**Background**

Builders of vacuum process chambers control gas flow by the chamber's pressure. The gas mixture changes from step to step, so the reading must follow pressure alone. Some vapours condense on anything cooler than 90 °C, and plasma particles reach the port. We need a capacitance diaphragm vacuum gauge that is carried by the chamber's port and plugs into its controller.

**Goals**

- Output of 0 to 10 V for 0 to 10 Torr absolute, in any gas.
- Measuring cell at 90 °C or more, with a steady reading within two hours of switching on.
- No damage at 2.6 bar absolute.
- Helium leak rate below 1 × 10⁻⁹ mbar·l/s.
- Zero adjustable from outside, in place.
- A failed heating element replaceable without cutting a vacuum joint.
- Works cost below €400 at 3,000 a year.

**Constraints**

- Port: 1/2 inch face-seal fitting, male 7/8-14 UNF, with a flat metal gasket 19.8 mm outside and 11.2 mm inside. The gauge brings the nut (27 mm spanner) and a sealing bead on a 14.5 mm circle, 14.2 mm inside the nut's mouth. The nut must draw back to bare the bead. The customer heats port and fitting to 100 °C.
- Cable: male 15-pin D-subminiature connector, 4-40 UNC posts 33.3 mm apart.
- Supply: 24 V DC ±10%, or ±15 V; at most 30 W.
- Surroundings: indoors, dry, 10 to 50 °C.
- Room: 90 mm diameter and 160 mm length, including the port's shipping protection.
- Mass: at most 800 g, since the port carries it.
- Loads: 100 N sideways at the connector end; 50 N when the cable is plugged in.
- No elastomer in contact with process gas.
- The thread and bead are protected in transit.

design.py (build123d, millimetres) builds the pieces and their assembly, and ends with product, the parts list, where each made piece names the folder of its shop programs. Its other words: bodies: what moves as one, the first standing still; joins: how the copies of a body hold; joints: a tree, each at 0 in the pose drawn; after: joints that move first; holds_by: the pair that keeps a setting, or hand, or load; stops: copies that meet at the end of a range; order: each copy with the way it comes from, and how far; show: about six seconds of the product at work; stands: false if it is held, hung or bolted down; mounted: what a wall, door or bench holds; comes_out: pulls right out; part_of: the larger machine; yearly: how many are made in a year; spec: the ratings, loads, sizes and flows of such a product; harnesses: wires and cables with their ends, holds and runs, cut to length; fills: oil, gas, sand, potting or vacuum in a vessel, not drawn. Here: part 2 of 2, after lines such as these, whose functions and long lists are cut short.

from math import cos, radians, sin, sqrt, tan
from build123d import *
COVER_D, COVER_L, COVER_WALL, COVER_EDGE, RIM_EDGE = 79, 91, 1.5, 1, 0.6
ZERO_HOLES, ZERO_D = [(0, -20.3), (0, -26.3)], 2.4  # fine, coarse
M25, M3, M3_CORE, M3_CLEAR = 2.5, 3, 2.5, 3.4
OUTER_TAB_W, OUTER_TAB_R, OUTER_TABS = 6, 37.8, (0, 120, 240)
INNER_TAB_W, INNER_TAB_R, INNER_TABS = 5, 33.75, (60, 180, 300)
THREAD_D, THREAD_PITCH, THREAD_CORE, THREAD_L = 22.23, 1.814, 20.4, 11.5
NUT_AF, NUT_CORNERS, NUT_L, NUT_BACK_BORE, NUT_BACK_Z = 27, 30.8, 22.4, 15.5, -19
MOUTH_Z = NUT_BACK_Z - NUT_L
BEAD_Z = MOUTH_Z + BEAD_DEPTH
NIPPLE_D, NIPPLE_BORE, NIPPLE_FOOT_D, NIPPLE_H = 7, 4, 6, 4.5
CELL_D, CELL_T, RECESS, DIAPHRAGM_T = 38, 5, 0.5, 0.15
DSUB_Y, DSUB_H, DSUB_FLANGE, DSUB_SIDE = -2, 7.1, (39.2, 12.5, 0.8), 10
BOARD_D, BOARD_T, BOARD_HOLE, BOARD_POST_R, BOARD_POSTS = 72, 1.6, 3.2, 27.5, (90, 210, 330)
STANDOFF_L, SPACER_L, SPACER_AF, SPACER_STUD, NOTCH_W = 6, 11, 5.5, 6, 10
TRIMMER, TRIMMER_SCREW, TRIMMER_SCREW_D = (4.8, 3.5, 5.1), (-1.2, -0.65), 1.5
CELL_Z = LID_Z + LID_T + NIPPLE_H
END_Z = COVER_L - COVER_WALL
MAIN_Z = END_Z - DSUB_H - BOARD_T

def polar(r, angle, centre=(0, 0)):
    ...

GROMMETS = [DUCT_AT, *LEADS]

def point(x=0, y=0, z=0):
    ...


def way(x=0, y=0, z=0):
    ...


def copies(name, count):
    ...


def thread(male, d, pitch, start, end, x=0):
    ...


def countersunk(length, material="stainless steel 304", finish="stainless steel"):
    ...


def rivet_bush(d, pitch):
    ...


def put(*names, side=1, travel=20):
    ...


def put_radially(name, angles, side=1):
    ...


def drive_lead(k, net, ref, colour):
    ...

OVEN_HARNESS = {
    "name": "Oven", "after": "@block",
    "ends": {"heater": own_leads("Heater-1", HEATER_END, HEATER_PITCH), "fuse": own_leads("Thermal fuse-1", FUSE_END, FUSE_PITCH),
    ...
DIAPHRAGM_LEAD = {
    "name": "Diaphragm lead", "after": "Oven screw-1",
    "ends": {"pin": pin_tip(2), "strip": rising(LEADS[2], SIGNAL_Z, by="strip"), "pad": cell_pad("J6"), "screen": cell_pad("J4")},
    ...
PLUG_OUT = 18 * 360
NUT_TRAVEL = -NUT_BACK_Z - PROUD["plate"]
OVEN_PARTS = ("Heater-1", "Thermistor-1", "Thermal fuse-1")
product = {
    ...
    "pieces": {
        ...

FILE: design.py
        "Spacer": {"bought": "hexagon spacer M3 x 11, male-female", "material": "brass", "finish": "nickel", "grams": 2.3,
                   "threads": [thread(True, 3, 0.5, 0, -SPACER_STUD), thread(False, 3, 0.5, SPACER_L, SPACER_L - SPACER_STUD - 1)]},
        "Board screw": {"bought": "ISO7045 M3x6"},
        "Can screw": {"bought": "ISO7045 M2.5x5"},
        "Clamp screw": {"bought": "ISO4762 M3x16"},
        "Oven screw": countersunk(35),
        "Steady screw": {"bought": "ISO4762 M3x12"},
        "Steady washer": {"bought": "ISO7089 M3"},
        "Plate screw": countersunk(16),
        "Cover screw": countersunk(6, "steel", "zinc steel"),
        "Cover bush": rivet_bush(M3, 0.5),
        "Can bush": rivet_bush(M25, 0.45),
    },
    "bodies": {"frame": ["Base plate-1"], "nut": ["Nut-1"], "plug": ["Dust plug-1"], "fine": ["Trimmer screw-1"], "coarse": ["Trimmer screw-2"]},
    "joins": [
        # Active braze
        ["Nipple-1", "Process plate-1", "braze"], *[[pin, "Reference plate-1", "braze"] for pin in copies("Lead pin", 3)],
        # Glaze joints: the printed sealing glass is fused in a furnace; the getter lid's last, under vacuum, as the getter is fired
        ["Diaphragm-1", "Process plate-1", "glue"], ["Diaphragm-1", "Reference plate-1", "glue"], ["Getter lid-1", "Reference plate-1", "glue"],
        # Micro-TIG without filler: the nipple from inside, the baffle tacked at its ears; lid and gland are orbital butt welds
        ["Nipple-1", "Chamber lid-1", "weld"], ["Baffle-1", "Inlet body-1", "weld"], ["Chamber lid-1", "Inlet body-1", "weld"], ["Gland-1", "Inlet body-1", "weld"],
        ["Oven block-1", "Inlet body-1", "clamp"], ["Oven clamp-1", "Inlet body-1", "clamp"],
        # Thermal cement
        *[[part, "Oven block-1", "glue"] for part in OVEN_PARTS],
        # Fasteners, boards and labels
        *[[bush, "Base plate-1", "stake"] for bush in copies("Cover bush", 3) + copies("Can bush", 3)],
        *[[post, "Inner can-1", "press"] for post in copies("Standoff", 3)], *[[grommet, "Inner can-1", "snap"] for grommet in copies("Grommet", len(GROMMETS))],
        *[[part, "Signal board-1", "solder"] for part in ("Socket strip-1", "Shield-1")],
        *[[part, "Main board-1", "solder"] for part in ("Pin header-1", "Connector shell-1", *copies("Zero trimmer", 2), *copies("Connector pin", 15))],
        ["Rating label-1", "Cover-1", "glue"], ["Warning label-1", "Base plate-1", "glue"],
    ],
    "joints": [
        # The nut lies loose on the tube until it is screwed onto the chamber's male fitting, where thread friction holds it
        {"name": "nut", "type": "turn-slide", "on": "frame", "moves": "nut", "at": point(z=NUT_BACK_Z), "axis": way(z=1), "range": [0, NUT_TRAVEL],
         "after": {"plug": PLUG_OUT}, "holds_by": "hand"},
        {"name": "plug", "type": "screw", "on": "nut", "moves": "plug", "at": point(z=MOUTH_Z), "axis": way(z=-1), "pitch": THREAD_PITCH,
         "range": [0, PLUG_OUT], "comes_out": True},
        *[{"name": name, "type": "hinge", "on": "frame", "moves": name, "at": point(*xy, MAIN_Z + BOARD_T + TRIMMER[2]), "axis": way(z=1),
           "holds_by": [f"Trimmer screw-{k + 1}", f"Zero trimmer-{k + 1}"]} for k, (name, xy) in enumerate(zip(("fine", "coarse"), ZERO_HOLES))],
    ],
    "stops": [{"joint": "nut.slide", "at": 0, "between": ["Nut-1", "Gland-1"]}, {"joint": "nut.slide", "at": NUT_TRAVEL, "between": ["Nut-1", "Plate screw-1"]},
              {"joint": "plug", "at": 0, "between": ["Dust plug-1", "Nut-1"]}],
    "harnesses": [OVEN_HARNESS, drive_lead(0, "DISC", "J2", "blue"), drive_lead(1, "RING", "J5", "orange"), DIAPHRAGM_LEAD],
    "fills": [{"in": "Reference plate-1", "of": "vacuum", "litres": 0.00007}],
    # Clamp, plate, oven, steady and can screws go in with a thread locker for 150 C
    "order": [
        {"group": "lower cell", "steps": [{"put": ["Process plate-1"]}, put("Nipple-1", side=-1)]},
        {"group": "upper cell", "steps": [{"put": ["Reference plate-1"]}, put(*copies("Lead pin", 3))]},
        {"group": "cell", "steps": [{"put": ["@lower cell"]}, put("Diaphragm-1"), put("@upper cell"),
                                    put("Getter spring-1", travel=30), put("Getter-1", travel=30), put("Getter lid-1", travel=30), put("Chamber lid-1", side=-1)]},
        {"group": "fitting", "steps": [{"put": ["Gland-1"]}, put("Nut-1", travel=35)]},
        {"group": "base", "steps": [{"put": ["Base plate-1"]}, *put_radially("Cover bush", OUTER_TABS, -1), *put_radially("Can bush", INNER_TABS, -1)]},
        {"group": "block", "steps": [{"put": ["Oven block-1"]}, {"put": ["Heater-1"], "from": way(y=1), "travel": 45},
                                     {"put": ["Thermistor-1"], "from": way(x=1), "travel": 25}, put("Thermal fuse-1")]},
        {"group": "can", "steps": [{"put": ["Inner can-1"]}, put(*copies("Standoff", 3), side=-1, travel=70), put(*copies("Grommet", len(GROMMETS)))]},
        {"group": "signal", "steps": [{"put": ["Signal board-1"]}, put("Socket strip-1")]},
        {"group": "main", "steps": [{"put": ["Main board-1"]}, put("Zero trimmer-1", "Trimmer screw-1"), put("Zero trimmer-2", "Trimmer screw-2"),
                                    put("Connector shell-1", "Connector insert-1", *copies("Connector pin", 15)), put("Pin header-1", side=-1)]},
        # The gland is welded first, purged through the open tube, with the bare base plate slid up to the chamber.
        # The sensor is then closed, cleaned, baked and leak-tested before any aluminium, sponge or thread locker comes near it.
        {"put": ["Inlet body-1"]}, put("@base", side=-1, travel=30), put("@fitting", side=-1), put("Baffle-1"), put("@cell"),
        *[{"put": [pillar], "path": [way(*polar(12, a)), way(z=60)]} for pillar, a in zip(copies("Oven pillar", 3), OUTER_TABS)],
        *[put(foam, travel=60) for foam in copies("Bottom insulation", 2)],
        # The oven is turned on the shank until its lid's holes stand round the lead pins, and only then clamped tight.
        {"put": ["@block"], "from": way(x=1), "travel": 45}, {"put": ["Oven clamp-1"], "from": way(x=-1), "travel": 45},
        {"put": copies("Clamp screw", 2), "from": way(x=-1), "travel": 40},
        *[{"put": [screw], "path": [way(z=-17), way(*polar(30, a))]} for screw, a in zip(copies("Plate screw", 3), OUTER_TABS)],
        # All leads are left long, and are threaded through each piece while it is held off. The cell's are soldered to the pins' tips above the oven lid.
        put("Oven sleeve-1", travel=55), put("Oven lid-1", travel=30), put(*copies("Oven screw", 2), travel=60),
        put("Side insulation-1", travel=65), put("Top insulation-1", travel=25), put("Top insulation-2", travel=25),
        put("@can", travel=75), put("Steady post-1", travel=25), put("Steady washer-1"), put("Steady screw-1", travel=25),
        # The oven's leads are now cut to length, crimped and pushed into their housing, which is plugged in once the main board is screwed down.
        # The cell's leads are cut to length and soldered from above once the spacers hold the signal board, before the shield goes on.
        put("@signal"), put(*copies("Spacer", 3), travel=25), put("Shield-1"), put("@main"), put(*copies("Board screw", 3), travel=25),
        # An open gauge on the cover's bushes holds the connector where the cover will have it, while the can screws are tightened.
        *put_radially("Can screw", INNER_TABS),
        put("Cover-1", travel=100), *put_radially("Cover screw", OUTER_TABS), put(*copies("Post washer", 2)), put(*copies("Jack post", 2)),
        *put_radially("Rating label", [0]), put("Warning label-1", side=-1, travel=45), put("Dust plug-1", side=-1),
    ],
    "show": [{"move": {"plug": PLUG_OUT}, "seconds": 2}, {"move": {"nut.slide": NUT_TRAVEL}, "seconds": 1},
             {"move": {"nut.slide": 0, "nut.turn": 360}, "seconds": 1.5}, {"move": {"coarse": 360}, "seconds": 0.8}, {"move": {"fine": -360}, "seconds": 0.8}],
    "stands": False, "mounted": ["Gland-1"], "part_of": "vacuum process chamber",
    "spec": {
        "mates": [["Nut-1", "face seal 1/2 female", point(z=BEAD_Z), way(z=-1)], ["Connector shell-1", "D-sub 15 male", point(0, DSUB_Y, END_Z), way(z=1)]],
        "vacuum": ["Inlet body-1", "Chamber lid-1", "Gland-1", "Nipple-1", "Process plate-1", "Diaphragm-1", "Reference plate-1", "Getter lid-1"],
        "wetted": ["Gland-1", "Inlet body-1", "Baffle-1", "Chamber lid-1", "Nipple-1", "Process plate-1", "Diaphragm-1"],
        # The passage is a dead end under the diaphragm: gas fills it, and none flows through
        "flows": [{"of": "process gas", "bar": 2.6, "in": point(z=BEAD_Z + 2), "out": point(z=CELL_Z + CELL_T - 1), "bore": NIPPLE_BORE}],
        "loads": [{"in": "Inlet body-1", "bar": 2.6}, {"on": "Connector shell-1", "newtons": 50, "way": way(z=-1)},
                  {"on": "Cover-1", "newtons": 100, "way": way(x=1), "at": point(-COVER_D / 2, 0, END_Z)}],
        "mbar": 13.3, "bar": 2.6, "bake_c": 110, "range_c": [10, 50],
        "volts": 24, "watts": 24,  # 15 W on 24 V; it also runs on +-15 V, where it takes 24 W
        "ip": 20,  # the gap round the base plate and the zero holes are open
        "hot": {"Heater-1": 110},  # its sheath; the oven is held at 100 C
    },
}
